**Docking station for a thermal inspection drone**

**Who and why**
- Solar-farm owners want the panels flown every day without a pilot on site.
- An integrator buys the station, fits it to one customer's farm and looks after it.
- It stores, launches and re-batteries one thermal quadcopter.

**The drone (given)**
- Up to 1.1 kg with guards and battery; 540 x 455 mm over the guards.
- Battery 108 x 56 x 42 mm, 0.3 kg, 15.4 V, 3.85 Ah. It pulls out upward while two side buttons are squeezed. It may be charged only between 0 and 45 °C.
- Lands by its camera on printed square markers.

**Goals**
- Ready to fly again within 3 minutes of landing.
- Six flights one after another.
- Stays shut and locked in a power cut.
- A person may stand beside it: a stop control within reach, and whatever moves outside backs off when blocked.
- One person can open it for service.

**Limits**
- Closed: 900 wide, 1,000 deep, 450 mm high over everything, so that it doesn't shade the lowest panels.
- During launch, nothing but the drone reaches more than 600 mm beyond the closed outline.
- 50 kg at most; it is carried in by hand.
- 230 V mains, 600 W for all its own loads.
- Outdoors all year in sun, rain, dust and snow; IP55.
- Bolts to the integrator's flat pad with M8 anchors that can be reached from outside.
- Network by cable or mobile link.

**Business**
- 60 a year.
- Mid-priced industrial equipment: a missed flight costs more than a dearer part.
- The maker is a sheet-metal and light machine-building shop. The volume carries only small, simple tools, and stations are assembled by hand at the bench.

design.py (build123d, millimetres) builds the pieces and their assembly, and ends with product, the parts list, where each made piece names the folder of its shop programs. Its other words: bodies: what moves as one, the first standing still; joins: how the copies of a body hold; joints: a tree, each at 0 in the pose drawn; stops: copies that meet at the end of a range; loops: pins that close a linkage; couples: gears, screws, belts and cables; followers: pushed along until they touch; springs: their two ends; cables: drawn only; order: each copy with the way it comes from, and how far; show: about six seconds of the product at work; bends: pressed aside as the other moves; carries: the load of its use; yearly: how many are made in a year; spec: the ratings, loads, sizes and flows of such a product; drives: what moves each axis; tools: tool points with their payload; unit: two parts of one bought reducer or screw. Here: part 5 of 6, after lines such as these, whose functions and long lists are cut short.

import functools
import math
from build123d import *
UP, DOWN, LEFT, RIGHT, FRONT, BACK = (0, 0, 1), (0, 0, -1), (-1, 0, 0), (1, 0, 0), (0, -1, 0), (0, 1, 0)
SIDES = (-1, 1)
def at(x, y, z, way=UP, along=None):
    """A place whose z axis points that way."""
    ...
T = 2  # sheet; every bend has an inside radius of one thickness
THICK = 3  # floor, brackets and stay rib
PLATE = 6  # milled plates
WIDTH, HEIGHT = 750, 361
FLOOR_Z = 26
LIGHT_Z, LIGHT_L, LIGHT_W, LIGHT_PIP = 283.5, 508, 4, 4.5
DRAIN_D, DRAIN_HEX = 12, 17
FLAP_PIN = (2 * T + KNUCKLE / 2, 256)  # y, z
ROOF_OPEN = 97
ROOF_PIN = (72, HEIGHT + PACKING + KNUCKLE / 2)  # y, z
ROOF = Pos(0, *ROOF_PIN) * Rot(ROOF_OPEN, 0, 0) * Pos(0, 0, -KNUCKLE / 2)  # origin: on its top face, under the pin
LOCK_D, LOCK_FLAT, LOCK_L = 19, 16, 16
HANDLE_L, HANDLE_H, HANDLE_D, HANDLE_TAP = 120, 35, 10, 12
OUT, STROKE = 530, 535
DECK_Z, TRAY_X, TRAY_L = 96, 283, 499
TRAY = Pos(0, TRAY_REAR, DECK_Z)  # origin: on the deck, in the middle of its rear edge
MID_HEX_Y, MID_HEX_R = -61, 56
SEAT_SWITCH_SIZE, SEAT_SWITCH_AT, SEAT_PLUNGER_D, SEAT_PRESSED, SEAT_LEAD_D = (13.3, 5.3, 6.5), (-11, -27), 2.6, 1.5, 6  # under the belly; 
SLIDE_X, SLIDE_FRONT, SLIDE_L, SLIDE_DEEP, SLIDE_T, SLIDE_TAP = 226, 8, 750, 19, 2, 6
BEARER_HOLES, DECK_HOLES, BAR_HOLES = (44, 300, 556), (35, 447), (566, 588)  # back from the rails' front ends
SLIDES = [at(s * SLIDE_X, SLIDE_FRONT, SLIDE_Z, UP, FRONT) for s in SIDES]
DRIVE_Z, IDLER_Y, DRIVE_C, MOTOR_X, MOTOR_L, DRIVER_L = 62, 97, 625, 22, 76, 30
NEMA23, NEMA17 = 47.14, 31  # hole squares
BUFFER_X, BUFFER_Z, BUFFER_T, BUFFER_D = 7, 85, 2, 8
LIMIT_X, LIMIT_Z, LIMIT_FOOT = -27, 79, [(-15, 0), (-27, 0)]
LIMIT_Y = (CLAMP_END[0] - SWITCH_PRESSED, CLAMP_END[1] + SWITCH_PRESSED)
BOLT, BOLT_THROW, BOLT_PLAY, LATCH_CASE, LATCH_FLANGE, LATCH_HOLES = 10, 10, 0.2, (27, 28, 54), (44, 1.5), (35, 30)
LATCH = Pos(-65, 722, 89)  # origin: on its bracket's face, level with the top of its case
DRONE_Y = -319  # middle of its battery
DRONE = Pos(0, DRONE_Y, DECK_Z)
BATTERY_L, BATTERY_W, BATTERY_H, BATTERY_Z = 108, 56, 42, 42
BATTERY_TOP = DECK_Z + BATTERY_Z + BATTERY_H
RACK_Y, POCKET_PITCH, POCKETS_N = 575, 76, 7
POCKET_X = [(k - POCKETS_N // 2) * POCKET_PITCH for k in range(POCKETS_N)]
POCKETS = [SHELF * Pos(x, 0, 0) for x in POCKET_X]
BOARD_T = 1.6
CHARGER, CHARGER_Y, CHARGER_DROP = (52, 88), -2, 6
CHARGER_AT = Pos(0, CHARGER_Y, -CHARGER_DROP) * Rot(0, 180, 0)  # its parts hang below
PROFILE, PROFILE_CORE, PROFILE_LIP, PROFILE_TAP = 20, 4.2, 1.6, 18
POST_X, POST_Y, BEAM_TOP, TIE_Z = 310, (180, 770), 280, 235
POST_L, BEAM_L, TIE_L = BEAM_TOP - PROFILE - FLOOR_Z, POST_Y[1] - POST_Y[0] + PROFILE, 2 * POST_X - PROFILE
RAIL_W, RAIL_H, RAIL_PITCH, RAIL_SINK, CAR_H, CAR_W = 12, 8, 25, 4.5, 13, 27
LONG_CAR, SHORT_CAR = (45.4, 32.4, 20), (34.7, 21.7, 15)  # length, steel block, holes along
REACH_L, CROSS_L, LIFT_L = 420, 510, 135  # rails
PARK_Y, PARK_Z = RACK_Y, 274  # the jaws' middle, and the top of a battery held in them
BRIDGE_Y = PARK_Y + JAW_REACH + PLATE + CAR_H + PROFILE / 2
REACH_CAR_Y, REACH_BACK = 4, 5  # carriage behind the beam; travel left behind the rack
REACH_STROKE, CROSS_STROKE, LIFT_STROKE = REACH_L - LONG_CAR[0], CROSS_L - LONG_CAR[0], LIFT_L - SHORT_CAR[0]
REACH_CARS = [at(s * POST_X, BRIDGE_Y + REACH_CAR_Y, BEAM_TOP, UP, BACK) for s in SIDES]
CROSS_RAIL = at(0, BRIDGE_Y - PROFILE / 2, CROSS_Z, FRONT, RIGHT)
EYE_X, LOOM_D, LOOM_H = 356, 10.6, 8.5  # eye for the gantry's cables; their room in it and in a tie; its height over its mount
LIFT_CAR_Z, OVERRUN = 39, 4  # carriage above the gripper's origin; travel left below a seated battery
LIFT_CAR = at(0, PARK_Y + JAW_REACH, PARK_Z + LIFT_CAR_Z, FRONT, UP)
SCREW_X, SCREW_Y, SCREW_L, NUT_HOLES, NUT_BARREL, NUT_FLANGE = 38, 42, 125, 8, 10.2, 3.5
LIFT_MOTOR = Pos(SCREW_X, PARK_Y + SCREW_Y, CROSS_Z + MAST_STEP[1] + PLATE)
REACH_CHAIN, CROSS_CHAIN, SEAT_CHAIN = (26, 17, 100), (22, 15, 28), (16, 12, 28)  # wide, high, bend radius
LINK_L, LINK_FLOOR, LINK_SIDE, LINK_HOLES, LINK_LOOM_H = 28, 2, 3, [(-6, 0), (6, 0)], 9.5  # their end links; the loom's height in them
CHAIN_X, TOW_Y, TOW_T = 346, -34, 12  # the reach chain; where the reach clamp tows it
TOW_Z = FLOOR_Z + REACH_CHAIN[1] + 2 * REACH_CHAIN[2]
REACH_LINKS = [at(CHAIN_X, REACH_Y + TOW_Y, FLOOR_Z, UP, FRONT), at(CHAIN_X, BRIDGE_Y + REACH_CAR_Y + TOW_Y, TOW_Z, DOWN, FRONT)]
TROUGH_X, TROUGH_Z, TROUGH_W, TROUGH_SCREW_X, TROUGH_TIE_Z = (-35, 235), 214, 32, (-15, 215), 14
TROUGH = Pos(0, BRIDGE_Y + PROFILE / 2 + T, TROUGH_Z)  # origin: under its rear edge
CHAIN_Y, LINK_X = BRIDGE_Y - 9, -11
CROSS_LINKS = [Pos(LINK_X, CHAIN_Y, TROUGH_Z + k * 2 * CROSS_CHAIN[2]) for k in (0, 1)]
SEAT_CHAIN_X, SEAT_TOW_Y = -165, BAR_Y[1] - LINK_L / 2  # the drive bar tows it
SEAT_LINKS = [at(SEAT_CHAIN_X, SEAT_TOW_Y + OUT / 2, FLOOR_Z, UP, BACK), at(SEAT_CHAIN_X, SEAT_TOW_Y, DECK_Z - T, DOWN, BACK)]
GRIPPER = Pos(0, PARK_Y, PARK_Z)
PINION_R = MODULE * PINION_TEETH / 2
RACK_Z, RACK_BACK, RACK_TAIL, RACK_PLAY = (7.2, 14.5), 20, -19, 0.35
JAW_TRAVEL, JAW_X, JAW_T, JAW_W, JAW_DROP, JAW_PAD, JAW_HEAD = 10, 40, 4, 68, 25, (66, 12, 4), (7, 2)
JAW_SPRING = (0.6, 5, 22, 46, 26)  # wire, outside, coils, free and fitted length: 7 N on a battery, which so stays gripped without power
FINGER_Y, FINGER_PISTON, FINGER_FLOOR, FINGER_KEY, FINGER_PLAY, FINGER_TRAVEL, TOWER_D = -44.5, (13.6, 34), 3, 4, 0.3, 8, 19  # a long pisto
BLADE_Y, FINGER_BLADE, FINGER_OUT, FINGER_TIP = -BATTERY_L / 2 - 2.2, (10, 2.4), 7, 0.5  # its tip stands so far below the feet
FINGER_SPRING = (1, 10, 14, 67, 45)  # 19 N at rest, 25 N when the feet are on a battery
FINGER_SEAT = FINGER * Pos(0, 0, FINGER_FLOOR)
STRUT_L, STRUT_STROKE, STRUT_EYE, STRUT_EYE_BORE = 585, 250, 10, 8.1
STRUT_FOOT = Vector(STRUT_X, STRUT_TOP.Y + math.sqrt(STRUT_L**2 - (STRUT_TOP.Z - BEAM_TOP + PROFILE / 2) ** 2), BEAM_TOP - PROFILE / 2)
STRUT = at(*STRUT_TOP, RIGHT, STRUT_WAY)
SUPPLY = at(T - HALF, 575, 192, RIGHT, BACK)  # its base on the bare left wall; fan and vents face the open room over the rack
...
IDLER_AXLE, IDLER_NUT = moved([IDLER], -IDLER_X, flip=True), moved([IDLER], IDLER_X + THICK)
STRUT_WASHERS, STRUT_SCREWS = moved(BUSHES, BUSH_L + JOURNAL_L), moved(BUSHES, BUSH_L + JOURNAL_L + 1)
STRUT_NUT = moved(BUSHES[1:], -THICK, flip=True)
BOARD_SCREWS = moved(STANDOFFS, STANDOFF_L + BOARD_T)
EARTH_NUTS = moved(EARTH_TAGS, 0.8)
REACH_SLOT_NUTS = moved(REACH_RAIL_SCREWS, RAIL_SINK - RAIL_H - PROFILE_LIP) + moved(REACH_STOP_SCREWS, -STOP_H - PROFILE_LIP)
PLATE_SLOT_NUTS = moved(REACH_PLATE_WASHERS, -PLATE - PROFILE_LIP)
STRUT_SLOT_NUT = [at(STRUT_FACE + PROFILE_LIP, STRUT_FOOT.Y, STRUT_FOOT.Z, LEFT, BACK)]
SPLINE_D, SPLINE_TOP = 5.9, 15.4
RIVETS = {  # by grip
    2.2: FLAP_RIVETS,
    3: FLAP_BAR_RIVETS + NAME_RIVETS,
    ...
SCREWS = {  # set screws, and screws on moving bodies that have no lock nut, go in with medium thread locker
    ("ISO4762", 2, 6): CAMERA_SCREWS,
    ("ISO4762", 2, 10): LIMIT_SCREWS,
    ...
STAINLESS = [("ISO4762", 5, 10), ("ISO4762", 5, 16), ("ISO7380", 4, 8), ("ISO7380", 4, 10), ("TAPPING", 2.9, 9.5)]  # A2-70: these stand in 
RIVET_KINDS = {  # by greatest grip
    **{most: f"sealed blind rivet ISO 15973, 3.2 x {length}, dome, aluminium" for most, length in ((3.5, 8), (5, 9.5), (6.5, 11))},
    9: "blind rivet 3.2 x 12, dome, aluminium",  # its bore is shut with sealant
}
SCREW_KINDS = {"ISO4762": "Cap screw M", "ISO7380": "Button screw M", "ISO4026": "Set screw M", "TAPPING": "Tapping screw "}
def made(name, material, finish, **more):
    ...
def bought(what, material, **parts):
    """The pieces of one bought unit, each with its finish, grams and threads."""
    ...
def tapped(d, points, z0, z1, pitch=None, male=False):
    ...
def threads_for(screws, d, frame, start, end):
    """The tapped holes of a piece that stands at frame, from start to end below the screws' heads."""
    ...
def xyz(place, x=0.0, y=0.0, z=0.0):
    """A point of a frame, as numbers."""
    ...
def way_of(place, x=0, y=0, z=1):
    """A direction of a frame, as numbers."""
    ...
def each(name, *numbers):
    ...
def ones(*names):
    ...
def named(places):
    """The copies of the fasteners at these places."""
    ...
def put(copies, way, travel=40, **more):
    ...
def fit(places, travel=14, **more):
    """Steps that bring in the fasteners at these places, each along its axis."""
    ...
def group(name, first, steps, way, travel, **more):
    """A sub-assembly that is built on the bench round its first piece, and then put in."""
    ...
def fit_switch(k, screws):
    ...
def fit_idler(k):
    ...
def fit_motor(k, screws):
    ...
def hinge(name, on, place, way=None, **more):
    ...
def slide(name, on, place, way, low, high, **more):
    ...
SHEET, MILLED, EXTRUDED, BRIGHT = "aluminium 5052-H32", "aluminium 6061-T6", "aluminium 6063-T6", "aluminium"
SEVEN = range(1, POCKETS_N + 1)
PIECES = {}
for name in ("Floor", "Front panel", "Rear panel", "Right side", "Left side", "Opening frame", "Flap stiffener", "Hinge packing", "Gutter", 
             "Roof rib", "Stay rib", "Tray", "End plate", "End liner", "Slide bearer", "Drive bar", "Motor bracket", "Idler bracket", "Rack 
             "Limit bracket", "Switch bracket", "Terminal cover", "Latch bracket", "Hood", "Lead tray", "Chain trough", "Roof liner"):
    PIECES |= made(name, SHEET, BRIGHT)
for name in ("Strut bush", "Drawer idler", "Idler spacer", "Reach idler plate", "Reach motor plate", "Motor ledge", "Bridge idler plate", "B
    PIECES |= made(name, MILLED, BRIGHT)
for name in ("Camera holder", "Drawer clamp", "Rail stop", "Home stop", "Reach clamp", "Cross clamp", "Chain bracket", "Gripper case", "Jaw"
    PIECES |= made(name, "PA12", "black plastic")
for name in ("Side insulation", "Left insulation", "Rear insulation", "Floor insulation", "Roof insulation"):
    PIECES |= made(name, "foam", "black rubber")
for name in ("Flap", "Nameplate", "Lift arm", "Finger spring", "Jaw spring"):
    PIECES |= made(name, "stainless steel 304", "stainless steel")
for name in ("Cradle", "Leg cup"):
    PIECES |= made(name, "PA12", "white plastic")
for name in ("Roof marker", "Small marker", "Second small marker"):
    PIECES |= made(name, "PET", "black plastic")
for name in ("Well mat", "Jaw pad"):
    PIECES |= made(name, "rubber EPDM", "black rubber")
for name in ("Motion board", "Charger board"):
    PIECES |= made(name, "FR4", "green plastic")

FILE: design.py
for part in (
    made("Marker sheet", "PET", "white plastic"),
    made("Centre plate", "acrylic", "white plastic"),
    made("Reach beam", EXTRUDED, BRIGHT),
    made("Pocket", "PC-ABS V0", "black plastic"),
    made("Jaw rack", "stainless steel 303", "stainless steel"),
    made("Post", EXTRUDED, BRIGHT, threads=tapped(5, [(0, 0)], 0, PROFILE_TAP) + tapped(5, [(0, 0)], POST_L, POST_L - PROFILE_TAP)),
    made("Rear tie", EXTRUDED, BRIGHT, threads=tapped(5, [(0, 0)], 0, PROFILE_TAP) + tapped(5, [(0, 0)], TIE_L, TIE_L - PROFILE_TAP)),
    made("Port pane", "PET", "clear"),
    bought("self-adhesive lip seal 9 x 4.5 of sponge EPDM, joined to a frame", "foam", Opening_seal=("black rubber", 15)),
    bought("self-adhesive hollow D seal 8 x 5 of sponge EPDM, joined to a frame", "foam", Roof_gasket=("black rubber", 26)),
    bought("rotary hook catch, stainless, reach 32, draws 2.5, with friction spring", "stainless steel 304", Catch_base=("stainless steel", 12), Catch_hook=("stainless steel", 16)),
    {"Catch pin": {"bought": "keyhole shoulder rivet 4, for sheet of 2, neck 4 x 2.9, head 6", "material": "stainless steel 304", "finish": "blackened steel", "grams": 1, "set": True}},
    bought("rubber grommet, bore 12, for a 16 hole in 2 sheet", "rubber EPDM", Supply_grommet=("black rubber", 0.8)),
    bought("rubber grommet, bore 12, for a 16 hole in 3 sheet", "rubber EPDM", Hose_grommet=("black rubber", 0.9)),
    bought("condensate hose 8 x 12, with a duckbill end", "silicone", Drip_hose=("grey rubber", 6)),
    bought(f"bow handle {HANDLE_L} x {HANDLE_H + HANDLE_D // 2}, tapped M5, with sealing faces", "aluminium", Roof_handle=(BRIGHT, 36, tapped(5, [(s * HANDLE_L / 2, 0) for s in SIDES], 0, HANDLE_TAP))),
    bought("solenoid bolt latch 24 V 8 W, sprung out, bolt 10 x 10, throw 10, holds 500 N, with manual release lever", "zinc steel", Latch_case=("zinc steel", 130), Latch_bolt=("zinc steel", 35)),
    bought("breather drain M12 with slotted nut, IP66", "PA6", Drain=("black plastic", 3, tapped(DRAIN_D, [(0, 0)], 0, -THICK - 6, 1.5, True)),
           Drain_nut=("black plastic", 0.8, tapped(DRAIN_D, [(0, 0)], -THICK, -THICK - 5, 1.5))),
    bought("end link of an energy chain 26 x 17, bend radius 100, 530 long", "PA6", Reach_chain_link=("black plastic", 4)),
    bought("end link of an energy chain 22 x 15, bend radius 28, 350 long", "PA6", Cross_chain_link=("black plastic", 3)),
    bought("end link of an energy chain 16 x 12, bend radius 28, 380 long", "PA6", Seat_chain_link=("black plastic", 2)),
    bought("piano hinge 40 x 1.2, 600 long, stainless, drilled for three rivets a leaf", "stainless steel 304", Roof_hinge_fixed_leaf=("stainless steel", 188), Roof_hinge_moving_leaf=("stainless steel", 150)),
    bought("piano hinge 40 x 1.2, 600 long, stainless, drilled at its ends and middle", "stainless steel 304", Flap_hinge_fixed_leaf=("stainless steel", 188), Flap_hinge_moving_leaf=("stainless steel", 150)),
    bought("cam lock 19 x 16, cam 35, keyed alike, sealed IP65", "zinc die-cast", Lock_barrel=("chrome", 17.6, tapped(LOCK_D, [(0, 0)], 0, -LOCK_L, 1, True)),
           Lock_ring=("zinc steel", 3.2, tapped(LOCK_D, [(0, 0)], -T, -T - 3, 1)), Lock_plug=("zinc steel", 12), Lock_cam=("zinc steel", 10.5)),
    bought("gas spring with eyes 8/18, stroke 250, length 585, 140 N", "steel", Gas_spring_tube=("black paint", 182), Gas_spring_rod=("chrome", 134)),
    bought("ball-bearing slide 53 x 19 x 750, opens 560, 120 kg, 30 kg lying flat, tapped M4", "zinc steel",
           Cabinet_rail=("zinc steel", 1060, tapped(4, [(-x, 0) for x in BEARER_HOLES], 0, SLIDE_TAP)),
           Drawer_rail=("zinc steel", 720, tapped(4, [(-x, 0) for x in DECK_HOLES + BAR_HOLES], SLIDE_DEEP, SLIDE_DEEP - SLIDE_TAP))),
    bought(f"profile rail and carriage miniature 12, long, {REACH_L} long, 3.72 kN", "bearing steel", Reach_rail=("ground steel", 273),
           Reach_carriage=("ground steel", 54, tapped(3, car_holes(LONG_CAR), CAR_H, CAR_H - 3.5))),
    bought(f"profile rail and carriage miniature 12, long, {CROSS_L} long, 3.72 kN", "bearing steel", Cross_rail=("ground steel", 332),
           Cross_carriage=("ground steel", 54, tapped(3, car_holes(LONG_CAR), CAR_H, CAR_H - 3.5))),
    bought(f"profile rail and carriage miniature 12, standard, {LIFT_L} long, 2.84 kN", "bearing steel", Lift_rail=("ground steel", 88),
           Lift_carriage=("ground steel", 34, tapped(3, car_holes(SHORT_CAR), CAR_H, CAR_H - 3.5))),
    bought("closed-loop NEMA stepper motor 23, 56 x 76, D shaft 8, 1.9 N m, with its encoder and driver, 24 V 3 A", "steel", Drawer_motor_caps=(BRIGHT, 106),
           Drawer_motor_stator=("black paint", 935), Drawer_motor_driver=("black paint", 140), Drawer_motor_shaft=("ground steel", 9)),
    bought("NEMA stepper motor 17, 42 x 40, D shaft 5, 0.42 N m", "steel", Gantry_motor_caps=(BRIGHT, 56, tapped(3, square(NEMA17), 0, -4.5)),
           Gantry_motor_stator=("black paint", 219), Gantry_motor_shaft=("ground steel", 5)),
    bought(f"lead screw stepper motor 17 x 34, Tr8 x 2, {SCREW_L} long", "steel", Lift_motor_caps=(BRIGHT, 54, tapped(3, square(NEMA17), 0, -4.5)),
           Lift_motor_stator=("black paint", 160), Lift_screw=("stainless steel", 45),
           Lift_nut=("brass", 14, tapped(3, [(NUT_HOLES, 0), (-NUT_HOLES, 0), (0, NUT_HOLES), (0, -NUT_HOLES)], 0, NUT_FLANGE))),
    bought("timing pulley HTD 5M, 20 teeth, 15 mm belt, bore 8", MILLED, Drawer_pulley=(BRIGHT, 42, threads_for(DRIVE_SET_SCREWS, 4, DRIVE_PULLEY, -1.5, 5.5))),
    bought("timing pulley GT2, 20 teeth, 6 mm belt, bore 5", MILLED, Gantry_pulley=(BRIGHT, 6, threads_for(SMALL_SET_SCREWS[:2], 3, SMALL_PULLEYS[0], -0.5, 4.5))),
    bought("idler pulley GT2, 20 teeth, on two ball bearings, bore 5", MILLED, Gantry_idler=(BRIGHT, 4), Gantry_idler_hub=("steel", 2)),
    bought("aluminium spacer 5.2 x 8 x 10", MILLED, Idler_post=(BRIGHT, 0.8)),
    bought("timing belt HTD 5M, 15 wide, endless, 1350 long", "rubber", Drawer_belt=("black rubber", 75)),
    bought("timing belt GT2, 6 wide, endless, 1000 long", "rubber", Reach_belt=("black rubber", 8)),
    bought("timing belt GT2, 6 wide, endless, 1132 long", "rubber", Cross_belt=("black rubber", 9)),
    bought("hobby servo standard 60 g, digital, 180 deg, 2 N m, 5 V 2 A, with a feedback wire", "PA6-GF30", Servo=("black plastic", 58.8), Servo_output=("brass", 1.2, tapped(3, [(0, 0)], SPLINE_TOP, SPLINE_TOP - 4.8))),
    bought("servo gear, module 1, 20 teeth, 25-tooth spline", "brass", Pinion=("brass", 15)),
    bought("limit microswitch with short leaf lever, 20 x 10, 5 A", "PBT", Limit_switch=("black plastic", 1.6)),
    {"Switch lever": {"bought": "limit microswitch with short leaf lever, 20 x 10, 5 A", "material": "stainless spring steel 301", "finish": "stainless steel", "grams": 0.15, "flexible": True}},
    bought("sealed plunger microswitch 13.3 x 5.3 x 6.5, IP67, 0.75 N, 24 V 1 A, with leads", "PBT", Seat_switch=("black plastic", 0.7), Seat_plunger=("black plastic", 0.04)),
    bought("enclosed power supply 24 V 600 W, 25 A, with fan, 225 x 124 x 41", "aluminium",
           Power_supply=(BRIGHT, 980, threads_for(COVER_SCREWS, 4, SUPPLY, T, T + 5) + threads_for(SUPPLY_WASHERS, 4, SUPPLY, T, T + 6.5))),
    bought("residual-current circuit breaker 230 V 6 A 30 mA, two poles, in an IP65 box with a clear flap", "PC",
           Breaker=("light grey plastic", 225), Breaker_box=("light grey plastic", 95), Breaker_cover=("clear", 85)),
    bought("blade fuse block with return bus, twelve ways, 32 V 30 A", "PA6", Fuse_block=("black plastic", 140)),
    bought("fanless computer 9 to 36 V 10 W", "aluminium", Computer=("black paint", 320)),
    bought("LTE router 9 to 30 V 5 W", "aluminium", Router=("dark grey paint", 125)),
    bought("drone radio controller module, USB, 5 V 5 W", "ABS", Radio=("dark grey plastic", 200)),
    bought("thermoelectric climate unit 24 V 150 W, with fans, flange gasket, thermostat and thermal fuse", "aluminium", Climate_unit=(BRIGHT, 4200)),
    bought("sealed mains inlet, three poles, 230 V 12 A, IP68", "PA6", Mains_inlet=("black plastic", 24, tapped(INLET_D, [(0, 0)], 0, -14, 1.5, True)),
           Inlet_nut=("black plastic", 3, tapped(INLET_D, [(0, 0)], -T, -T - 4, 1.5))),
    bought("emergency stop button 22 mm, mushroom head 40, twist release, 24 V 3 A, IP65", "PA6", Stop_button=("red plastic", 28, tapped(22, [(0, 0)], -0.5, -13, 1.5, True)),
           Stop_contacts=("grey plastic", 32, tapped(22, [(0, 0)], -T, -13, 1.5))),
    bought("cable gland M20, for 6 to 12", "PA6", Cable_gland=("black plastic", 9, tapped(GLAND_D, [(0, 0)], 0, -10, 1.5, True))),
    bought("gland nut M20", "PA6", Gland_nut=("black plastic", 2, tapped(GLAND_D, [(0, 0)], -T, -T - 4, 1.5))),
    bought("stud-mount aerial with O-ring, 0.7 to 5.8 GHz", "ABS", Aerial=("black plastic", 30, tapped(AERIAL_D, [(0, 0)], 0, -12, 1, True))),
    bought("panel nut M10 x 1", "brass", Aerial_nut=("nickel", 3, tapped(AERIAL_D, [(0, 0)], -T, -T - 4, 1))),
    bought("magnetic contact 24 V 0.5 A, flanged, makes at 15", "ABS", Roof_switch=("white plastic", 8)),
    bought("magnet for a magnetic contact, flanged", "ABS", Roof_magnet=("white plastic", 12)),
    bought("USB camera 5 V 1 W, sealed", "ABS", Camera=("black plastic", 25, tapped(2, [(x, 0) for x in CAMERA_HOLES], CAMERA_DEEP, CAMERA_DEEP - 4))),
    bought("LED light bar 24 V 5 W, 520 long, self-adhesive", "PC", Light_bar=("grey plastic", 45)),
    bought("battery blade plug 24 x 6, eight blades, 5 A", "PBT", Battery_plug=("black plastic", 3)),
    bought("cable tie 3.6 on a self-adhesive mount 19 x 19", "PA6", Cable_tie=("black plastic", 1.3)),
    bought("neutral-cure silicone sealant", "silicone", Front_left_sealant=("grey rubber", 3), Front_right_sealant=("grey rubber", 3),
           Rear_left_sealant=("grey rubber", 1.2), Rear_right_sealant=("grey rubber", 1.2), Left_hand_floor_sealant=("grey rubber", 0.7), Right_hand_floor_sealant=("grey rubber", 0.7)),
    bought("washer ISO 7093, M5", "stainless steel 304", Wide_washer_M5=("stainless steel", 1.4)),
    {"Circlip": {"bought": "circlip DIN 472, 22 x 1", "material": "spring steel", "finish": "blackened steel", "grams": 1.1, "flexible": True}},
    bought("ring terminal M4, 1.5 mm2", "copper", Earth_tag=("tin", 1)),
    bought("slot nut with a sprung ball for profile 20, slot 6, M3, steel", "mild steel", Slot_nut_M3=("zinc steel", 2.4, tapped(3, [(0, 0)], 1.3, -3.1))),
    bought("slot nut with a sprung ball for profile 20, slot 6, M5, steel", "mild steel", Slot_nut_M5=("zinc steel", 2.1, tapped(5, [(0, 0)], 1.3, -3.1))),
    {name: {**piece, "prop": True} for name, piece in (
        bought("folding thermal quadcopter with propeller guards", "PC-ABS", Drone_airframe=("#6b6c66 plastic", 385), Drone_camera=("#3a3b3c plastic", 75), Drone_motor=("#8b8b86 paint", 30),
               Propeller=("#4a4d50 plastic", 8), Left_guard=("#44484c plastic", 44), Right_guard=("#44484c plastic", 44))
        | bought("flight battery 15.4 V 3.85 Ah, with protection, balancer and thermistor", "PC-ABS", Battery=("#6b6c66 plastic", 297))).items()},
    {name: {"bought": what} for name, what in (
        ("Bearing inner ring", "BEARING 608"), ("Bearing outer ring", "BEARING 608"), ("Buffer", f"FOOT {BUFFER_D}x{BUFFER_T}"), ("Clinch nut M3", "CLINCH M3"), ("Clinch nut M4", "CLINCH M4"), ("Clinch nut M5", "CLINCH M5"),
        ("Lock nut M5", "ISO7040 M5"), ("Lock nut M8", "ISO7040 M8"), ("Lock nut M4", "ISO10511 M4"), ("Washer M5", "ISO7089 M5"), ("Sealing washer", "NYLON M4"),
        ("Standoff", f"STANDOFF M3x{STANDOFF_L}"), ("Unit standoff", f"STANDOFF M4x{STANDOFF_L}"), ("Earth stud", "STUD M4x12"), ("Stud", "STUD M4x12"))},
    {f"{SCREW_KINDS[kind]}{d}x{length}": {"bought": f"{kind} {'M' * (kind != 'TAPPING')}{d}x{length}", **({"finish": "stainless steel"} if (kind, d, length) in STAINLESS else {})}
     for kind, d, length in SCREWS},
    {f"Rivet for {grip}": {"bought": next(what for most, what in RIVET_KINDS.items() if grip <= most), "material": "aluminium", "finish": BRIGHT, "grams": 0.4, "set": True}
     for grip in RIVETS},
):
    PIECES |= part

DRONE_PARTS = ones("Drone airframe", "Drone camera", "Left guard", "Right guard") + each("Drone motor", 1, 2, 3, 4) + each("Propeller", 1, 2, 3, 4)
BODIES = {
    "frame": [],
    "drawer": ones("Tray", "End plate", "End liner", "Centre plate", "Well mat", "Cradle", "Drive bar", "Drawer clamp", "Small marker", "Second small marker", "Seat switch")
    + each("Drawer rail", 1, 2) + each("Leg cup", 1, 2) + ["Seat chain link-2"]
    + named(END_RIVETS + LINER_RIVETS + DECK_SCREWS + BAR_SCREWS + CLAMP_SCREWS + PAD_SCREWS + PAD_NUTS + CRADLE_SCREWS + CUP_SCREWS + SEAT_TOW_RIVETS),
    "seat plunger": ["Seat plunger-1"],
    "drone": DRONE_PARTS,
    "spent battery": ["Battery-1"],
    "full battery": [f"Battery-{POCKETS_N}"],
    "drawer rotor": ones("Drawer motor shaft", "Drawer pulley") + named(DRIVE_SET_SCREWS),
    "drawer idler": ones("Drawer idler", "Circlip") + each("Bearing outer ring", 1, 2),
    "latch": ["Latch bolt-1"],
    "flap": ones("Flap", "Flap stiffener", "Flap hinge moving leaf") + named(FLAP_RIVETS + FLAP_BAR_RIVETS),

    "reach": ones("Bridge idler plate", "Bridge motor plate", "Reach clamp", "Cross beam", "Cross rail", "Cross belt", "Chain trough", "Cross chain link") + each("Reach carriage", 1, 2) + each("Cable tie", 2, 3, 4)
    + ["Gantry motor caps-2", "Gantry motor stator-2", "Idler post-2", "Gantry idler hub-2", "Home stop-2", "Rail stop-4", "Limit switch-4", "Switch lever-4", "Reach chain link-2"]
    + named(REACH_CAR_SCREWS + REACH_CLAMP_SCREWS + CROSS_BEAM_SCREWS + CROSS_BEAM_WASHERS + CROSS_RAIL_SCREWS + CROSS_STOP_SCREWS + CROSS_MOTOR_SCREWS + HOME_SCREWS[1]
            + SMALL_AXLES[1:] + SMALL_AXLE_WASHERS[1:] + SMALL_AXLE_NUTS[1:] + TOW_SCREWS + TROUGH_SCREWS + TROUGH_WASHERS + LINK_RIVETS),
    "reach rotor": ones("Gantry motor shaft", "Gantry pulley") + named(SMALL_SET_SCREWS[:2]),
    "reach idler": ["Gantry idler-1"],
    "cross": ones("Cross carriage", "Mast", "Cross clamp", "Lift rail", "Motor ledge", "Lift motor caps", "Lift motor stator", "Chain bracket")
    + ["Home stop-3", "Rail stop-5", "Limit switch-5", "Switch lever-5", "Cross chain link-2"]
    + named(CROSS_CAR_SCREWS + CROSS_CLAMP_SCREWS + LIFT_RAIL_SCREWS + LIFT_STOP_SCREWS + LEDGE_SCREWS + LIFT_MOTOR_SCREWS + HOME_SCREWS[2] + CHAIN_BRACKET_SCREWS + CROSS_LINK_SCREWS),
    "cross rotor": ["Gantry motor shaft-2", "Gantry pulley-2"] + named(SMALL_SET_SCREWS[2:]),
    "cross idler": ["Gantry idler-2"],
    "lift": ones("Lift carriage", "Lift arm", "Lift nut", "Servo", "Gripper case", "Gripper cover", "Finger spring") + each("Jaw spring", 1, 2)
    + named(LIFT_CAR_SCREWS + NUT_SCREWS + SERVO_SCREWS + CASE_SCREWS),
    "finger": ["Button finger-1"],
    "lift rotor": ["Lift screw-1"],
    "grip": ones("Servo output", "Pinion") + named(PINION_SCREW),
    "right jaw": ["Jaw-1", "Jaw rack-1", "Jaw pad-1"],
    "left jaw": ["Jaw-2", "Jaw rack-2", "Jaw pad-2"],
    "roof": ones("Roof", "Roof hinge moving leaf", "Stay rib", "Roof insulation", "Roof liner", "Roof handle", "Marker sheet", "Roof marker", "Roof magnet") + each("Roof rib", 1, 2)
    + each("Lock barrel", 1, 2) + each("Lock ring", 1, 2) + each("Catch pin", 1, 2) + ["Strut bush-2"]
    + named(ROOF_HINGE_RIVETS + RIB_RIVETS + STAY_RIVETS + MAGNET_RIVETS + HANDLE_SCREWS + STRUT_SCREWS[1:] + STRUT_WASHERS[1:] + STRUT_NUT),
    "left lock": ["Lock plug-1", "Lock cam-1"],
    "right lock": ["Lock plug-2", "Lock cam-2"],
    "left catch": ["Catch hook-1"],
    "right catch": ["Catch hook-2"],
    "strut": ["Gas spring tube-1"],
    "strut rod": ["Gas spring rod-1"],
}
SEALANT = [(f"{end} {side.lower()} sealant", f"{side} side") for end in ("Front", "Rear") for side in ("Left", "Right")]
FLOOR_SEALANT = each("Left hand floor sealant", 1, 2) + each("Right hand floor sealant", 1, 2)
JOINS = [
    *[[a + "-1", b + "-1", "glue"] for a, b in (
        ("Opening seal", "Front panel"), ("Light bar", "Front panel"), ("Port pane", "Front panel"), ("Rear insulation", "Rear panel"),
        *[("Roof gasket", rim) for rim in ("Rear panel", "Left side", "Right side", "Gutter")],
        ("Floor insulation", "Floor"), ("Left insulation", "Left side"), ("Side insulation", "Right side"), ("Roof insulation", "Roof"), ("Roof liner", "Roof insulation"),
        ("Marker sheet", "Roof"), ("Roof marker", "Marker sheet"), ("Well mat", "Tray"),
        ("Small marker", "Centre plate"), ("Second small marker", "Centre plate"), ("Buffer", "Idler bracket"), *SEALANT)],
    ["Drip hose-1", "Drip pan-1", "press"], *[[bead, "Floor-1", "glue"] for bead in FLOOR_SEALANT], ["Circlip-1", "Drawer idler-1", "snap"],
    *[[pin, "Roof-1", "stake"] for pin in each("Catch pin", 1, 2)],
    *[[f"Jaw {part}-{k}", f"Jaw-{k}", "glue"] for part in ("pad", "rack") for k in (1, 2)],
    *[[f"Cable tie-{k}", base, "glue"] for k, base in enumerate(ones("Floor", "Bridge motor plate", "Chain trough", "Chain trough"), 1)],
    *[[nut, sheet, "press"] for sheet, nuts in (
        ("Floor-1", named(FLOOR_NUTS + STANDOFFS + UNIT_STANDOFFS) + ["Earth stud-1"]), ("Tray-1", named(PAD_NUTS)), ("Motor bracket-1", named(DRIVE_MOTOR_NUTS)),
        ("Rear panel-1", named(CLIMATE_NUTS + STUDS) + each("Earth stud", 2, 3, 4)), ("Rack shelf-1", named(POCKET_NUTS)), ("Drawer idler-1", each("Bearing outer ring", 1, 2))) for nut in nuts],
    *[[f"Battery plug-{k}", f"Charger board-{k}", "solder"] for k in SEVEN],
    *[[f"Battery-{n}", f"Pocket-{k}", "rests"] for n, k in enumerate((k for k, x in zip(SEVEN, POCKET_X) if x), 2) if n < POCKETS_N],
]

REACH_RANGE = (REACH_BACK - REACH_STROKE, REACH_BACK)
LIFT_RANGE = (BATTERY_TOP - OVERRUN - PARK_Z, BATTERY_TOP - OVERRUN - PARK_Z + LIFT_STROKE)
GRIP_TURN = math.degrees(JAW_TRAVEL / PINION_R)
GRIP_ON = math.degrees((JAW_X - JAW_PAD[2] - BATTERY_W / 2) / PINION_R)  # the battery's release buttons are pressed flush
BUTTON_PUSH = 1  # how far the power button pushes the finger back
TO_DRONE, TO_BATTERY = DRONE_Y + OUT - PARK_Y, BATTERY_TOP - PARK_Z
SPENT, FULL, FLAT_ARC = Vector(0, -TO_DRONE), Vector(-POCKET_X[-1], TO_DRONE), 1000000


def carried(name, on, start, way):
    return {"name": name, "type": "turn-slide", "on": on, "moves": name, "at": xyz(Pos(start + way / 2), z=-FLAT_ARC), "axis": list(UP),
            "about": list(Vector(UP).cross(way).normalized()), "range": {"slide": [0, -TO_BATTERY], "turn": [0, 6]}, "loose": True}


def lift_to(height, battery=None, finger=0):
    """The feet stand so high over a seated battery's top; the one that is gripped goes along."""
    return {"lift": TO_BATTERY + height, "finger": finger} | ({f"{battery}.slide": height} if battery else {})


def carry(name, way, to, from_drone):
    """The gantry picks a battery up, takes it along and sets it down. At the drone, the finger comes down first and lets go last."""
    return [{"move": move, "seconds": seconds} for move, seconds in (
        (lift_to(FINGER_OUT), 0.2), (lift_to(0, finger=FINGER_OUT * from_drone), 0.05), ({"grip": GRIP_ON}, 0.1), (lift_to(FINGER_OUT, name), 0.05), (lift_to(-TO_BATTERY, name), 0.2),
        ({**to, f"{name}.turn": math.degrees(way.length / FLAT_ARC)}, 0.5),
        (lift_to(FINGER_OUT, name), 0.2), (lift_to(0, name, FINGER_OUT * (not from_drone)), 0.05), ({"grip": 0}, 0.1), (lift_to(FINGER_OUT), 0.05))]


JOINTS = [
    slide("drawer", "frame", SLIDES[0], FRONT, -OUT, STROKE - OUT, after={"latch": BOLT_THROW}),
    slide("latch", "frame", LATCH * Pos(LATCH_CASE[0] / 2, 0, 0), DOWN, 0, BOLT_THROW),
    hinge("drawer rotor", "frame", DRIVE_MOTOR, list(RIGHT)),
    hinge("drawer idler", "frame", IDLER),
    hinge("flap", "frame", at(0, *FLAP_PIN, RIGHT), range=[0, 140]),  # the tray lifts it to 69; by hand, with the drawer half in, it goes up to the gutter
    slide("reach", "frame", REACH_CARS[0], BACK, *REACH_RANGE),
    hinge("reach rotor", "frame", REACH_MOTOR),
    hinge("reach idler", "frame", SMALL_IDLERS[0]),
    slide("cross", "reach", CROSS_RAIL, RIGHT, -CROSS_STROKE / 2, CROSS_STROKE / 2),
    hinge("cross rotor", "reach", CROSS_MOTOR),
    hinge("cross idler", "reach", SMALL_IDLERS[1]),
    slide("lift", "cross", LIFT_CAR, UP, *LIFT_RANGE),
    hinge("lift rotor", "cross", LIFT_MOTOR),
    slide("finger", "lift", FINGER_SEAT, UP, 0, FINGER_TRAVEL),
    hinge("grip", "lift", GRIPPER, range=[0, round(GRIP_TURN, 2)]),
    slide("right jaw", "lift", GRIPPER * Pos(0, PINION_R, RACK_Z[0]), LEFT, 0, JAW_TRAVEL),
    slide("left jaw", "lift", GRIPPER * Pos(0, -PINION_R, RACK_Z[0]), RIGHT, 0, JAW_TRAVEL),
    hinge("roof", "frame", at(0, *ROOF_PIN, RIGHT), range=[-ROOF_OPEN, 0], holds_by=ones("Gas spring tube", "Gas spring rod")),  # the gas lifts it from 20 degrees on
    hinge("strut", "roof", STRUT),
    slide("strut rod", "strut", STRUT, way_of(STRUT, -1, 0, 0), 0, STRUT_STROKE),
    *[hinge(f"{side} lock", "roof", p, range=[0, 90], holds_by=[f"Lock plug-{k}", f"Lock barrel-{k}"]) for k, side, p in zip((1, 2), ("left", "right"), LOCKS)],
    *[hinge(f"{side} catch", "frame", p, range=[0, 90], holds_by=[f"Catch hook-{k}", f"Catch base-{k}"]) for k, side, p in zip((1, 2), ("left", "right"), CATCHES)],
    slide("seat plunger", "drawer", SEAT_SWITCH, UP, 0, SEAT_PRESSED, after={"drone": 300}, holds_by="load"),
    slide("drone", "drawer", DRONE, UP, 0, 1100, loose=True),
    carried("spent battery", "drone", Vector(0, DRONE_Y, BATTERY_TOP), SPENT),
    carried("full battery", "frame", Vector(POCKET_X[-1], RACK_Y, BATTERY_TOP), FULL),
]

LIFT_RUN_DOWN = {"Lift carriage-1": [0, 0, -50]}
ORDER = [
    {"put": ["Floor-1"]}, *fit(FLOOR_NUTS), *put(named(STANDOFFS + UNIT_STANDOFFS) + ["Earth stud-1"], DOWN, 20), *put("Earth tag-1", UP, 14), *fit(EARTH_NUTS[:1]),
    *put(each("Drain", *range(1, len(DRAINS) + 1)), DOWN, 14), *put(each("Drain nut", *range(1, len(DRAINS) + 1)), UP, 14),
    *put(ones("Cable tie", "Reach chain link", "Seat chain link", "Hose grommet"), UP), *fit(FLOOR_LINK_SCREWS + SEAT_LINK_RIVETS),
    *[step for k in (0, 1) for step in group(f"slide {k + 1}", f"Slide bearer-{k + 1}", [
        *put([f"{rail} rail-{k + 1}" for rail in ("Cabinet", "Drawer")], UP, 20), *fit(BEARER_SCREWS[3 * k:3 * k + 3])], UP, 40)],
    *fit(BEARER_RIVETS),
    *group("motor mount", "Motor bracket-1", fit(DRIVE_MOTOR_NUTS), UP, 40), *fit(FOOT_SCREWS[:4]),
    *put(ones("Drawer motor caps", "Drawer motor stator", "Drawer motor driver", "Drawer motor shaft"), RIGHT, 60), *fit(DRIVE_MOTOR_SCREWS, MOTOR_L + DRIVER_L + 20),
    *put("Drawer pulley-1", LEFT, 30), *fit(DRIVE_SET_SCREWS),
    *group("idler mount", "Idler bracket-1", [
        *put("Buffer-1", BACK, 10), *put("Idler spacer-1", LEFT, 30),
        *group("idler wheel", "Drawer idler-1", [step for k in (1, 2) for step in put([f"Bearing inner ring-{k}", f"Bearing outer ring-{k}"], RIGHT, 25)] + put("Circlip-1", RIGHT, 10), LEFT, 40),
        *put("Idler spacer-2", LEFT, 20), *fit(IDLER_AXLE, 50), *fit(IDLER_NUT)], UP, 40),
    *fit(FOOT_SCREWS[4:]),
    {"put": ["Drawer belt-1"], "in_place": "wound"}, *put("Drawer clamp-1", LEFT, 40),
    *[step for k in (1, 2) for step in group(f"limit {k}", f"Limit bracket-{k}", fit_switch(k, LIMIT_SCREWS[2 * k - 2:2 * k]), UP, 80)], *fit(LIMIT_FOOT_SCREWS),
    *group("latch", "Latch bracket-1", [*put(ones("Latch case", "Latch bolt"), RIGHT), *fit(LATCH_SCREWS)], UP, 80),
    *put(ones("Fuse block", "Computer", "Router", "Motion board"), UP, 80), *fit(UNIT_SCREWS + BOARD_SCREWS),
    *group("drive bar", "Drive bar-1", [*put("Seat chain link-2", DOWN), *fit(SEAT_TOW_RIVETS)], UP, 40), *fit(BAR_SCREWS + CLAMP_SCREWS, 16),
    *group("rack", "Rack shelf-1", [*fit(POCKET_NUTS), *put("Lead tray-1", BACK), *fit(LEAD_TRAY_RIVETS)], UP, 130), *fit(SHELF_SCREWS),
    *[step for k in SEVEN for step in group(f"bay {k}", f"Pocket-{k}", [
        *group(f"charger {k}", f"Charger board-{k}", put(f"Battery plug-{k}", UP, 10), DOWN, 30), *fit(CHARGER_SCREWS[3 * k - 3:3 * k])], UP, 40)],
    *fit(POCKET_SCREWS), *put(each("Battery", *range(2, POCKETS_N + 1)), UP, 30),
    *put(each("Post", 1, 2, 3, 4), UP), *fit(POST_FOOT_SCREWS, 20), *put("Floor insulation-1", DOWN, 30), *put("Rear tie-1", UP, 60), *fit(TIE_WASHERS), *fit(TIE_SCREWS, 40),
    *put(each("Reach beam", 1, 2), UP), *put(named(REACH_SLOT_NUTS + PLATE_SLOT_NUTS + STRUT_SLOT_NUT), BACK, BEAM_L), *put(each("Wall bracket", 1, 2, 3, 4), UP), *fit(POST_HEAD_SCREWS, 40),
    # The left rail is set flush to a gauge on its beam. The right one is left slack until the bridge has been run to and fro, and so set parallel.
    *[step for k in (1, 2) for step in put([f"Reach rail-{k}", f"Reach carriage-{k}"], UP)], *fit(REACH_RAIL_SCREWS, aside={f"Reach carriage-{k}": [0, -35, 0] for k in (1, 2)}),
    *group("reach home", "Home stop-1", fit_switch(3, HOME_SCREWS[0]), UP, 30), *put(each("Rail stop", 1, 2, 3), UP), *fit(REACH_STOP_SCREWS),
    *group("reach idler", "Reach idler plate-1", fit_idler(0), UP, 40), *group("reach motor", "Reach motor plate-1", fit_motor(0, REACH_MOTOR_SCREWS), UP, 70),
    *fit(REACH_PLATE_WASHERS), *fit(REACH_PLATE_SCREWS),
    *group("cross idler", "Bridge idler plate-1", fit_idler(1), UP, 40), *group("cross motor", "Bridge motor plate-1", fit_motor(1, CROSS_MOTOR_SCREWS), UP, 70), *fit(REACH_CAR_SCREWS),
    *group("tow arm", "Reach clamp-1", [*put("Reach chain link-2", DOWN), *fit(TOW_SCREWS)], UP, 80), *put("Cable tie-2", UP), *fit(REACH_CLAMP_SCREWS), {"put": ["Reach belt-1"], "in_place": "wound"},
    *group("cross beam", "Cross beam-1", [
        *put(ones("Cross rail", "Cross carriage"), FRONT), *fit(CROSS_RAIL_SCREWS),
        *group("cross home", "Home stop-2", fit_switch(4, HOME_SCREWS[1]), FRONT, 30), *put("Rail stop-4", FRONT), *fit(CROSS_STOP_SCREWS),
        *group("trough", "Chain trough-1", [*put("Cross chain link-1", UP), *fit(LINK_RIVETS), *put(each("Cable tie", 3, 4), BACK)], BACK, 50), *fit(TROUGH_WASHERS), *fit(TROUGH_SCREWS)], UP, 130),
    *fit(CROSS_BEAM_WASHERS), *fit(CROSS_BEAM_SCREWS, 35), {"put": ["Cross belt-1"], "in_place": "wound"},
    *group("head", "Mast-1", [
        *group("chain bracket", "Chain bracket-1", [*put("Cross chain link-2", UP), *fit(CROSS_LINK_SCREWS)], BACK, 30), *fit(CHAIN_BRACKET_SCREWS),
        *put(ones("Lift rail", "Lift carriage"), FRONT), *fit(LIFT_RAIL_SCREWS[:4]), *fit(LIFT_RAIL_SCREWS[4:], aside=LIFT_RUN_DOWN),
        *group("lift home", "Home stop-3", fit_switch(5, HOME_SCREWS[2]), FRONT, 30, aside=LIFT_RUN_DOWN), *put("Rail stop-5", FRONT), *fit(LIFT_STOP_SCREWS),
        *put("Lift arm-1", FRONT), *fit(LIFT_CAR_SCREWS),
        *group("lift motor", "Motor ledge-1", [*put(ones("Lift motor caps", "Lift motor stator", "Lift screw", "Lift nut"), UP, SCREW_L + 10), *fit(LIFT_MOTOR_SCREWS)], UP, SCREW_L + 40),
        *fit(LEDGE_SCREWS + NUT_SCREWS), *put(ones("Servo", "Servo output"), UP), *fit(SERVO_SCREWS),
        # From here on the head stands upside down, so that each piece of the gripper drops into its case.
        *put("Gripper case-1", DOWN, 60), *put("Pinion-1", DOWN, 15), *fit(PINION_SCREW),
        *[step for k, p in zip((1, 2), JAWS) for step in group(f"jaw {k}", f"Jaw-{k}", put(f"Jaw rack-{k}", way_of(p, 0, -1, 0), 8) + put(f"Jaw pad-{k}", way_of(p, -1, 0, 0), 8), DOWN, 15)],
        *put(each("Jaw spring", 1, 2), DOWN, 15), *put("Finger spring-1", DOWN, 60), *put("Button finger-1", DOWN, 45), *put("Gripper cover-1", DOWN, 35), *fit(CASE_SCREWS, 25)], FRONT, 80),
    *fit(CROSS_CAR_SCREWS, aside={copy: [0, 0, -60] for body in ("lift", "finger", "grip", "right jaw", "left jaw") for copy in BODIES[body]}),
    *put("Cross clamp-1", UP), *fit(CROSS_CLAMP_SCREWS),
    *put("Strut bush-1", LEFT), *put(ones("Gas spring tube", "Gas spring rod"), LEFT), *put("Strut bush-2", RIGHT), *fit(STRUT_WASHERS[:1]), *fit(STRUT_SCREWS[:1], 35),
    *group("left wall", "Left side-1", [
        *put(ones("Catch base", "Catch hook"), LEFT), *fit(CATCH_RIVETS[:2], aside={"Catch hook-1": [0, 0, 30]}), *put("Left insulation-1", RIGHT), *put("Stop button-1", LEFT, 20), *put("Stop contacts-1", RIGHT, 20),
        *group("supply", "Power supply-1", [
            *group("terminal cover", "Terminal cover-1", [*put("Cable gland-3", DOWN, 20), *put("Gland nut-3", UP, 20), *put("Supply grommet-1", BACK, 10)], RIGHT, 50), *fit(COVER_SCREWS)], RIGHT, 50),
        *fit(SUPPLY_WASHERS), *fit(SUPPLY_SCREWS)], LEFT, 60),
    *group("right wall", "Right side-1", [*put(["Catch base-2", "Catch hook-2"], RIGHT), *fit(CATCH_RIVETS[2:], aside={"Catch hook-2": [0, 0, 30]}), *put("Side insulation-1", LEFT)], RIGHT, 60),
    *fit(SIDE_SKIRT_RIVETS + WALL_RIVETS),
    *group("rear wall", "Rear panel-1", [
        *fit(CLIMATE_NUTS), *put(each("Earth stud", 2, 3, 4) + named(STUDS), BACK, 16), *put(each("Earth tag", 2, 3, 4), FRONT, 14), *fit(EARTH_NUTS[1:]),
        *put(each("Lock keeper", 1, 2) + ["Rear insulation-1"], FRONT),
        *group("roof switch", "Switch bracket-1", [*put("Roof switch-1", UP), *fit(ROOF_SWITCH_SCREWS)], FRONT, 50), *fit(KEEPER_RIVETS + SWITCH_BRACKET_RIVETS),
        *put(ones("Climate unit", "Mains inlet", "Cable gland") + each("Aerial", 1, 2), BACK, 60), *fit(CLIMATE_SCREWS),
        *put(ones("Gland nut", "Inlet nut") + each("Aerial nut", 1, 2), FRONT, 30), *put(ones("Breaker box", "Breaker", "Radio", "Drip pan"), FRONT, 50), *fit(STUD_NUTS),
        *put("Cable gland-2", DOWN, 20), *put("Gland nut-2", UP, 12), *put("Breaker cover-1", FRONT, 50)], BACK, 110),
    *fit(REAR_SKIRT_RIVETS + REAR_RIVETS), *put("Drip hose-1", DOWN, HOSE_L),
    *group("front wall", "Front panel-1", [
        *put(ones("Opening frame", "Light bar", "Port pane"), BACK, 80), *fit(FRAME_RIVETS),
        *group("camera", "Camera holder-1", [*put("Camera-1", FRONT, 30), *fit(CAMERA_SCREWS)], BACK, 80), *put(ones("Nameplate", "Opening seal"), FRONT), *fit(PORT_SCREWS + NAME_RIVETS),
        *group("flap", "Flap-1", [*put("Flap stiffener-1", BACK), *put(ones("Flap hinge fixed leaf", "Flap hinge moving leaf"), FRONT), *fit(FLAP_RIVETS + FLAP_BAR_RIVETS)], BACK, 80),
        *fit(LINTEL_RIVETS)], FRONT, OUT + 90),
    *fit(FRONT_SKIRT_RIVETS + FRONT_RIVETS), {"put": ["Gutter-1"], "path": [[0, 30, 0], [0, 0, 60]]},
    {"put": ones(*dict(SEALANT)) + FLOOR_SEALANT, "in_place": "poured"}, {"put": ["Roof gasket-1"], "path": [[0, 0, 15], [0, -40, 0], [0, 0, 250]]},
    *put("Hinge packing-1", UP), *put(ones("Roof hinge fixed leaf", "Roof hinge moving leaf"), UP), *fit(BROW_RIVETS, 16),
    *group("lid", "Roof-1", [
        *put(each("Roof rib", 1, 2) + ones("Stay rib", "Roof insulation", "Roof magnet"), way_of(ROOF, z=-1)), *fit(RIB_RIVETS + STAY_RIVETS + MAGNET_RIVETS), *put("Roof liner-1", way_of(ROOF, z=-1)),
        *put("Catch pin-1", LEFT, 10), *put("Catch pin-2", RIGHT, 10),
        *put(ones("Marker sheet", "Roof handle"), way_of(ROOF)), *fit(HANDLE_SCREWS), *put("Roof marker-1", way_of(ROOF)),
        *[step for k in (1, 2) for step in put([f"Lock barrel-{k}", f"Lock plug-{k}"], way_of(ROOF))], *put(each("Lock ring", 1, 2), way_of(ROOF, z=-1)),
        *put(each("Lock cam", 1, 2), way_of(ROOF, z=-1))], way_of(ROOF, 0, 1, 0), 250),
    *fit(ROOF_HINGE_RIVETS), *fit(STRUT_WASHERS[1:], 50), *fit(STRUT_SCREWS[1:], 70), *fit(STRUT_NUT),
    # Every lead is plugged into the motion board before the hood goes on.
    *put("Hood-1", UP, HEIGHT), *fit(HOOD_SCREWS),
    *group("tray", "Tray-1", [
        *fit(PAD_NUTS), *put("End liner-1", FRONT), *put("End plate-1", FRONT), *fit(END_RIVETS + LINER_RIVETS),
        *put(ones("Seat switch", "Seat plunger"), UP), *put(ones("Centre plate", "Well mat", "Cradle") + each("Leg cup", 1, 2), UP),
        *fit(PAD_SCREWS + CRADLE_SCREWS + CUP_SCREWS), *put(ones("Small marker", "Second small marker"), UP)], UP, 60),
    *fit(DECK_SCREWS),
    # The drawer is held shut on its seal, the latch is slid up to the lug, and its two screws are tightened from above, behind the rack.
    *fit(LATCH_FOOT_SCREWS), *put(DRONE_PARTS, UP, 170), *put("Battery-1", UP, 60),
]


def run(body, d, corners):
    """A cable's way on one body: straight legs between corners, bent at four diameters."""
    points = [Vector(c) for c in corners]
    way = []
    for k, (a, b) in enumerate(zip(points, points[1:])):
        along, trim = (b - a).normalized(), min(4 * d, (b - a).length * 0.48)
        way += [(a + along * trim * (k > 0), along), (b - along * trim * (k < len(points) - 2), along)]
    return [[body, [round(v, 1) for v in p], [round(v, 3) for v in along]] for p, along in way]


def cable(d, colour, *way):
    """A cable that starts on the frame; where its way names another body, it hangs over to it in a loop."""
    runs = [("frame", [])]
    for item in way:
        if isinstance(item, str):
            runs.append((item, []))
        else:
            runs[-1][1].append(item)
    return {"d": d, "finish": f"{colour} plastic", "through": [p for body, corners in runs for p in run(body, d, corners)]}


def beside(way, across, up=0.0):
    """The way of a cable that lies beside this one."""
    points = [Vector(item) for item in way if not isinstance(item, str)]
    legs = [(b - a).normalized() for a, b in zip(points, points[1:])]
    gap, shifted = Vector(RIGHT) * across + Vector(RIGHT).cross(legs[0]) * up, []
    for point, come, go in zip(points, legs[:1] + legs, legs + legs[-1:]):
        mitre = (come + go).normalized()
        shifted.append(point + gap - come * gap.dot(mitre) / come.dot(mitre))
        gap -= mitre * 2 * gap.dot(mitre)
    return [item if isinstance(item, str) else shifted.pop(0) for item in way]


def cores(colours, fan, *way):
    """Thin wires that run side by side from a socket, and fan out to their terminals."""
    lanes = range(1 - len(colours), len(colours), 2)
    return [cable(1.4, colour, *beside(way, 0.75 * n)[:-1], Vector(way[-1]) + Vector(fan) * n) for n, colour in zip(lanes, colours)]


def port(place, high, to_y):
    """Rises from a socket of the motion board, and runs along y."""
    x, y, z = xyz(MOTION_BOARD, *place, BOARD_T)
    return (x, y, z), (x, y, high), (x, to_y, high)


def energy_chain(size, links, *bodies):
    return {"d": size[1], "finish": "black plastic", "through": [[body, xyz(link, LINK_L / 2, 0, size[1] / 2), way_of(link, way, 0, 0)] for body, link, way in zip(bodies, links, (1, -1))]}

def through_link(link):
    """Where the loom passes from a chain into its end link."""
    return tuple(xyz(link, LINK_L / 2, 0, LINK_LOOM_H))


def within(place, *points):
    """Points of a frame, as corners of a cable."""
    return [tuple(xyz(place, *p)) for p in points]


PAIR = ("red", "black")
LOOM_Z, EYE_Y, BRIDGE_Z = FLOOR_Z + LOOM_H, BRIDGE_Y + REACH_CAR_Y, BEAM_TOP + CAR_H + PLATE
BEHIND_TROUGH, LOWER_RUN, UPPER_RUN = TROUGH.position.Y + LOOM_H, *[p.position.Z + LINK_LOOM_H for p in CROSS_LINKS]
TO_BRIDGE = ((150, 590, LOOM_Z), (150, 660, LOOM_Z), (CHAIN_X, 660, LOOM_Z), through_link(REACH_LINKS[0]),
             "reach", through_link(REACH_LINKS[1]), (CHAIN_X, EYE_Y, TOW_Z - LOOM_H), (EYE_X, EYE_Y, 272), (EYE_X, EYE_Y, 328))
OVER_BRIDGE = TO_BRIDGE + ((POST_X, 685, 328), (POST_X, 703, BRIDGE_Z + LOOM_H), (POST_X, 740, BRIDGE_Z + LOOM_H), (236, 740, 290))
LOOM = OVER_BRIDGE + ((236, BEHIND_TROUGH, 262), (205, BEHIND_TROUGH, TROUGH_Z + TROUGH_TIE_Z), (-62, BEHIND_TROUGH, TROUGH_Z + TROUGH_TIE_Z), (-62, CHAIN_Y, LOWER_RUN), through_link(CROSS_LINKS[0]),
                      "cross", through_link(CROSS_LINKS[1]), (-46, CHAIN_Y, UPPER_RUN), (-46, 634, UPPER_RUN))
BUS_Y, BUS_Z = RACK_Y + CHARGER_Y + CHARGER_BUS[1], 113

# Mains, 230 V 3 A: sealed inlet, residual-current breaker (6 A), power supply. Its single cores stay inside the breaker's box and the terminal cover; a sheathed cable joins the two.
#   Each earth wire has a stud of its own, in the rear wall or the floor; the other panels are bonded through their rivets, whose seats are masked from the anodising.
# 24 V, 25 A from the power supply to the fuse block, and from there: seven chargers (17.4 V, 2.5 A; six work at once), climate unit (6.5 A), computer, router, motion board (4 A).
# Motor rail, 24 V behind two relays in series, whose coils are fed through the stop button and the roof switch: the drawer motor with its own driver (3 A),
#   three stepper drivers (1.7 A peak), the latch (0.35 A) and the servo's converter (5 V, 3 A). Without it the jaws stay shut, and the drawer stays latched until the thumb lever is pressed.
# Logic, 9 V 0.5 A: controller, whose 5 V feeds five limit switches, the seat switch and the bays' signal lines; it switches the light bar. Camera, radio and controller hang on the computer's USB.
# On the motion board, leads of unlike pin-out have unlike plugs: only the six switch leads fit one another's sockets, and the three gantry motors'.
# The drawer runs in only if the seat switch is made or the drone reports that it flies; one that has landed beside its seat takes off and lands again.
# The drawer motor's encoder raises its alarm at 2 mm of lag, and the drawer then runs back. The servo's feedback wire tells a gripped battery from none.
# Each bay reports by the flat cable whether it holds a battery, and whether that is charging, full or refused.
# The reach and cross drivers are switched off while a battery enters the drone, so that its chamfers guide it. The drawer opens once the drone reports it latched.
CABLES = [
    cable(3, "brown", *within(BOX, (-31, -27, 22), (-31, -27, 44), (-61, -20, 44), (-61, 15, 17), (-41, 15, 17))),  # inlet to breaker
    cable(3, "blue", *within(BOX, (-21, -27, 22), (-21, -27, 50), (-64, -14, 50), (-64, 33, 17), (-41, 33, 17))),
    cable(3, "green", *within(BOX, (-26, -36, 22), (-26, -36, 43), (6, -13, 43), (6, -9, 16), (6, -23, 2.5))),  # inlet to rear wall
    cable(2.4, "brown", *within(BOX, (41, 15, 17), (57, 15, 17), (57, -12, 22), (42, -30, 23.5), (42, -48, 23.5))),  # breaker and rear wall to the sheathed cable
    cable(2.4, "blue", *within(BOX, (41, 33, 17), (62, 33, 17), (62, -14, 22), (43.3, -32, 21.3), (43.3, -48, 21.3))),
    cable(2.4, "green", *within(BOX, (24, -23, 2.5), (24, -7, 9), (40.7, -7, 21.3), (40.7, -48, 21.3))),
    cable(6, "black", *[xyz(GLANDS[1], z=z) for z in (-10, 58)], *[xyz(GLANDS[2], z=z) for z in (82, -10)]),
    *[cable(2.4, colour, *within(SUPPLY, (135 + x, -54, 23 + z), (135 + x, y, 23 + z), (110, y, 15)))
      for colour, x, y, z in (("brown", -1.3, -38, -0.7), ("blue", 0, -28.5, 1.5), ("green", 1.3, -19, -0.7))],
    cable(3, "green", (-215, 754, 28.5), (-215, 795.5, 30), (-215, 795.5, 51)),  # floor to rear wall
    *[cable(4.5, colour, *within(SUPPLY, (110, y, 15), (126, y, 15), (144, 20, 22 + s * 2.5), (182, 20, 22 + s * 2.5)), (-351 + s * 2.5, 757, 61 + s * 2.5),
            (-112 - s * 5, 718, 61 + s * 2.5), (-112 - s * 5, 682, 52)) for s, y, colour in ((-1, 9.5, "black"), (1, 28.5, "red"))],
    *[cable(3.5, "red", (-118 + 7 * k, 644, 59), (-118 + 7 * k, 644, 76), (-118 + 7 * k, 631.5, 94), (-118 + 7 * k, 631.5, 118),
            *([] if k == 2 else [(x - CHARGER_PORT[0], 640, 114)]),  # the third bay's plug lies right ahead of the lead tray's slot
            xyz(pocket * CHARGER_AT, *CHARGER_PORT, 6)) for k, (x, pocket) in enumerate(zip(POCKET_X, POCKETS))],
    cable(1, "grey", *port(SIGNAL_PORTS["bays"], 64, 512), (110, 530, 58), (200, 620, 44), (268, 620, 44), (268, BUS_Y, BUS_Z),
          (POCKET_X[0] - CHARGER_BUS[0], BUS_Y, BUS_Z), xyz(POCKETS[0] * CHARGER_AT, *CHARGER_BUS, BOARD_T)),  # flat cable through the seven bays' plugs
    cable(5, "red", (-115, 676, 59), (-115, 676, 92), (-115, 725, 118), (-115, 760, 118)),
    cable(5, "red", (-45, 676, 48), (-10, 676, 36), (130, 672, 36), (130, 612, 46), (224, 612, 46), (224, 466, 46), xyz(MOTION_BOARD, *POWER_PORT, 7)),
    cable(3.5, "red", (-45, 642, 46), (-10, 642, 30), (207, 642, 29), (207, 218, 36), (93, 218, 50), (93, 182, 50)),
    cable(3.5, "red", (-45, 646, 46), (-10, 646, 30), (202, 650, 29), (202, 335, 36), (93, 335, 50), (93, 301, 50)),
    cable(4, "grey", (111, 182, 50), (111, 213, 56), (184, 213, 60), (184, 330, 60), (129, 330, 56), (129, 301, 50)),  # computer to router
    cable(3.5, "black", (147, 182, 48), (147, 206, 48), (233, 206, 48), (233, 640, 48), (257, 700, 48), (257, 775, 48), (257, 775, 95), (257, 787, 118), (257, 787, 141)),  # computer to radio
    cable(3.5, "black", (129, 182, 52), (129, 209, 53), (228, 209, 55), (228, 392, 46), xyz(MOTION_BOARD, *USB_PORT, 7)),
    cable(3.5, "black", (0, 27, 340), (0, 45, 340), (350, 45, 340), (350, 45, 52), (350, 7.5, 52), (186, 7.5, 52), (186, 205, 52), (147, 205, 52), (147, 182, 52)),  # camera
    cable(6, "grey", (111, 301, 50), (111, 345, 52), (214, 345, 58), (214, 620, 58), (165, 680, 72), (165, 735, 110), (220, 735, 110), (220, 775, 95), (220, 860, 95)),  # network
    cable(2.8, "black", (147, 301, 50), (147, 322, 50), (238, 322, 50), (238, 620, 50), (150, 680, 100), (150, 750, 130), (150, 750, 290), (90, 750, 290), (90, 788, 290)),
    cable(2.8, "black", (203, 787, 141), (203, 787, 120), (156, 754, 120), (156, 754, 249), (125, 768, 249), (-90, 768, 249), (-90, 768, 290), (-90, 788, 290)),  # aerials
    cable(5, "black", *port(MOTOR_PORTS["drawer"], 73, 782), (112, 782, 62), (112, 747, 62)),
    cable(4.5, "black", *port(MOTOR_PORTS["reach"], 74, 560), (137, 690, 68), (137, 785, 66), (342, 785, 62), (342, 785, 244.5), (342, 756, 244.5)),
    *cores(PAIR, (4, 0, 0), *port(SIGNAL_PORTS["stop"], 69, 330), (220, 310, 42), (220, 8, 42), (-345, 8, 42), (-345, 110, 42), (-345, 110, 181)),
    *cores(PAIR, (2, 0, 0), *port(SIGNAL_PORTS["roof"], 60, 775), (162, 784, 110), (162, 784, 255), (44, 784, 255), (44, 784, 344), (10, 784, 344), (10, 768.5, 344)),
    *cores(PAIR, (0, 0, 2), *port(SIGNAL_PORTS["light"], 69, 330), (196, 300, 42), (196, 8, 39), (340, 8, 39), (357, 16, 45), (357, 16, LIGHT_Z), (280, 6, LIGHT_Z), (260, 6, LIGHT_Z)),
    *cores(PAIR, (0, 0, 8), *port(SIGNAL_PORTS["out"], 69, 330), (200, 316, 42), (200, 48, 29), (-24, 48, 29), (-24, 48, LIMIT_Z), (-24, LIMIT_Y[0] - 9, LIMIT_Z)),
    *cores(PAIR, (0, 0, 8), *port(SIGNAL_PORTS["in"], 56, 761), (-24, 761, 56), (-24, 761, LIMIT_Z), (-24, LIMIT_Y[1] + 9, LIMIT_Z)),
    *cores(PAIR, (2, 0, 0), *port(SIGNAL_PORTS["latch"], 58, 520), (133, 600, 52), (133, 760, 45), (-51, 760, 45), xyz(LATCH, 14, LATCH_CASE[1] / 2, -44)),
    *cores(PAIR, (8, 0, 0), *port(SIGNAL_PORTS["reach home"], 54, 520), (140, 660, 42), (140, 785, 42), (-335, 785, 42), (-335, 750, 75), (-335, 750, 287), (-327, 738, 287), (-327, 725, 287)),
    *cores(PAIR, (0, 0, 0), *port(SIGNAL_PORTS["seat"], 63, 505), (40, 515, 37), (-145, 515, 37), (-145, 290, 37), (SEAT_CHAIN_X, 290, FLOOR_Z + LINK_LOOM_H), through_link(SEAT_LINKS[0]),
           "drawer", through_link(SEAT_LINKS[1]), (SEAT_CHAIN_X, 38, DECK_Z - T - LINK_LOOM_H), (-130, 38, 91.5), (-41, 38, 91.5),  # under the webs of the deck
           *within(TRAY, (-41, -13, -4.5), (-68, MID_HEX_Y, -4.5), (-41, -109, -4.5)), *within(SEAT_SWITCH, (0, 30, -4.5), (0, 0, -5.5), (0, 0, 0))),
    energy_chain(SEAT_CHAIN, SEAT_LINKS, "frame", "drawer"),
    energy_chain(REACH_CHAIN, REACH_LINKS, "frame", "reach"),
    energy_chain(CROSS_CHAIN, CROSS_LINKS, "reach", "cross"),
    cable(4, "black", *port(MOTOR_PORTS["cross"], 68, 500), *beside(LOOM, 2.1, -1.4)[:len(OVER_BRIDGE)], (222, 740, 257.5), (222, 710, 257.5), (255, 710, 257.5)),
    cable(4, "black", *port(MOTOR_PORTS["lift"], 68, 500), *beside(LOOM, -2.1, -1.4), (-40, 617, 342.5), (20, 617, 342.5)),
    *cores(PAIR, (0, 0, 8), *port(SIGNAL_PORTS["cross home"], 60, 520), *beside(LOOM, 2.2, 1.5)[:len(TO_BRIDGE)], (300, 660, 328), (272, 660, 326)),
    *cores(PAIR, (-8, 0, 0), *port(SIGNAL_PORTS["lift home"], 60, 520), *beside(LOOM, -2.2, 1.5), (-40, 630, 347), (-25, 630, 347), (-17, 640, 347)),
    *cores(("brown", "red", "orange", "white"), (0, 0.8, 0), *port(SIGNAL_PORTS["servo"], 60, 520), *beside(LOOM, 0, 3.1), (-48, 622, UPPER_RUN), (-48, 622, 290), "lift", (-48, 575, 332), (-48, 575, 320), (-30.3, 575, 320)),
]

product = {
    "name": "Drawer-type drone docking station",
    "yearly": 60,
    "pieces": PIECES,
    "bodies": BODIES,
    "joins": JOINS,
    "joints": JOINTS,
    "stops": [{"joint": "roof", "at": 0, "between": ones("Gas spring rod", "Gas spring tube")}],
    "loops": [{"between": ["strut rod", "frame"], "at": xyz(Pos(STRUT_FOOT)), "axis": list(RIGHT)}],
    "springs": [{"copy": "Finger spring-1", "from": ["lift", xyz(FINGER_SEAT, z=FINGER_SPRING[-1])], "to": ["finger", xyz(FINGER_SEAT)]},
                *[{"copy": f"Jaw spring-{k}", "from": ["lift", xyz(p, z=JAW_SPRING[-1])], "to": [f"{side} jaw", xyz(p)]} for k, side, p in zip((1, 2), ("right", "left"), JAW_SPRINGS)]],
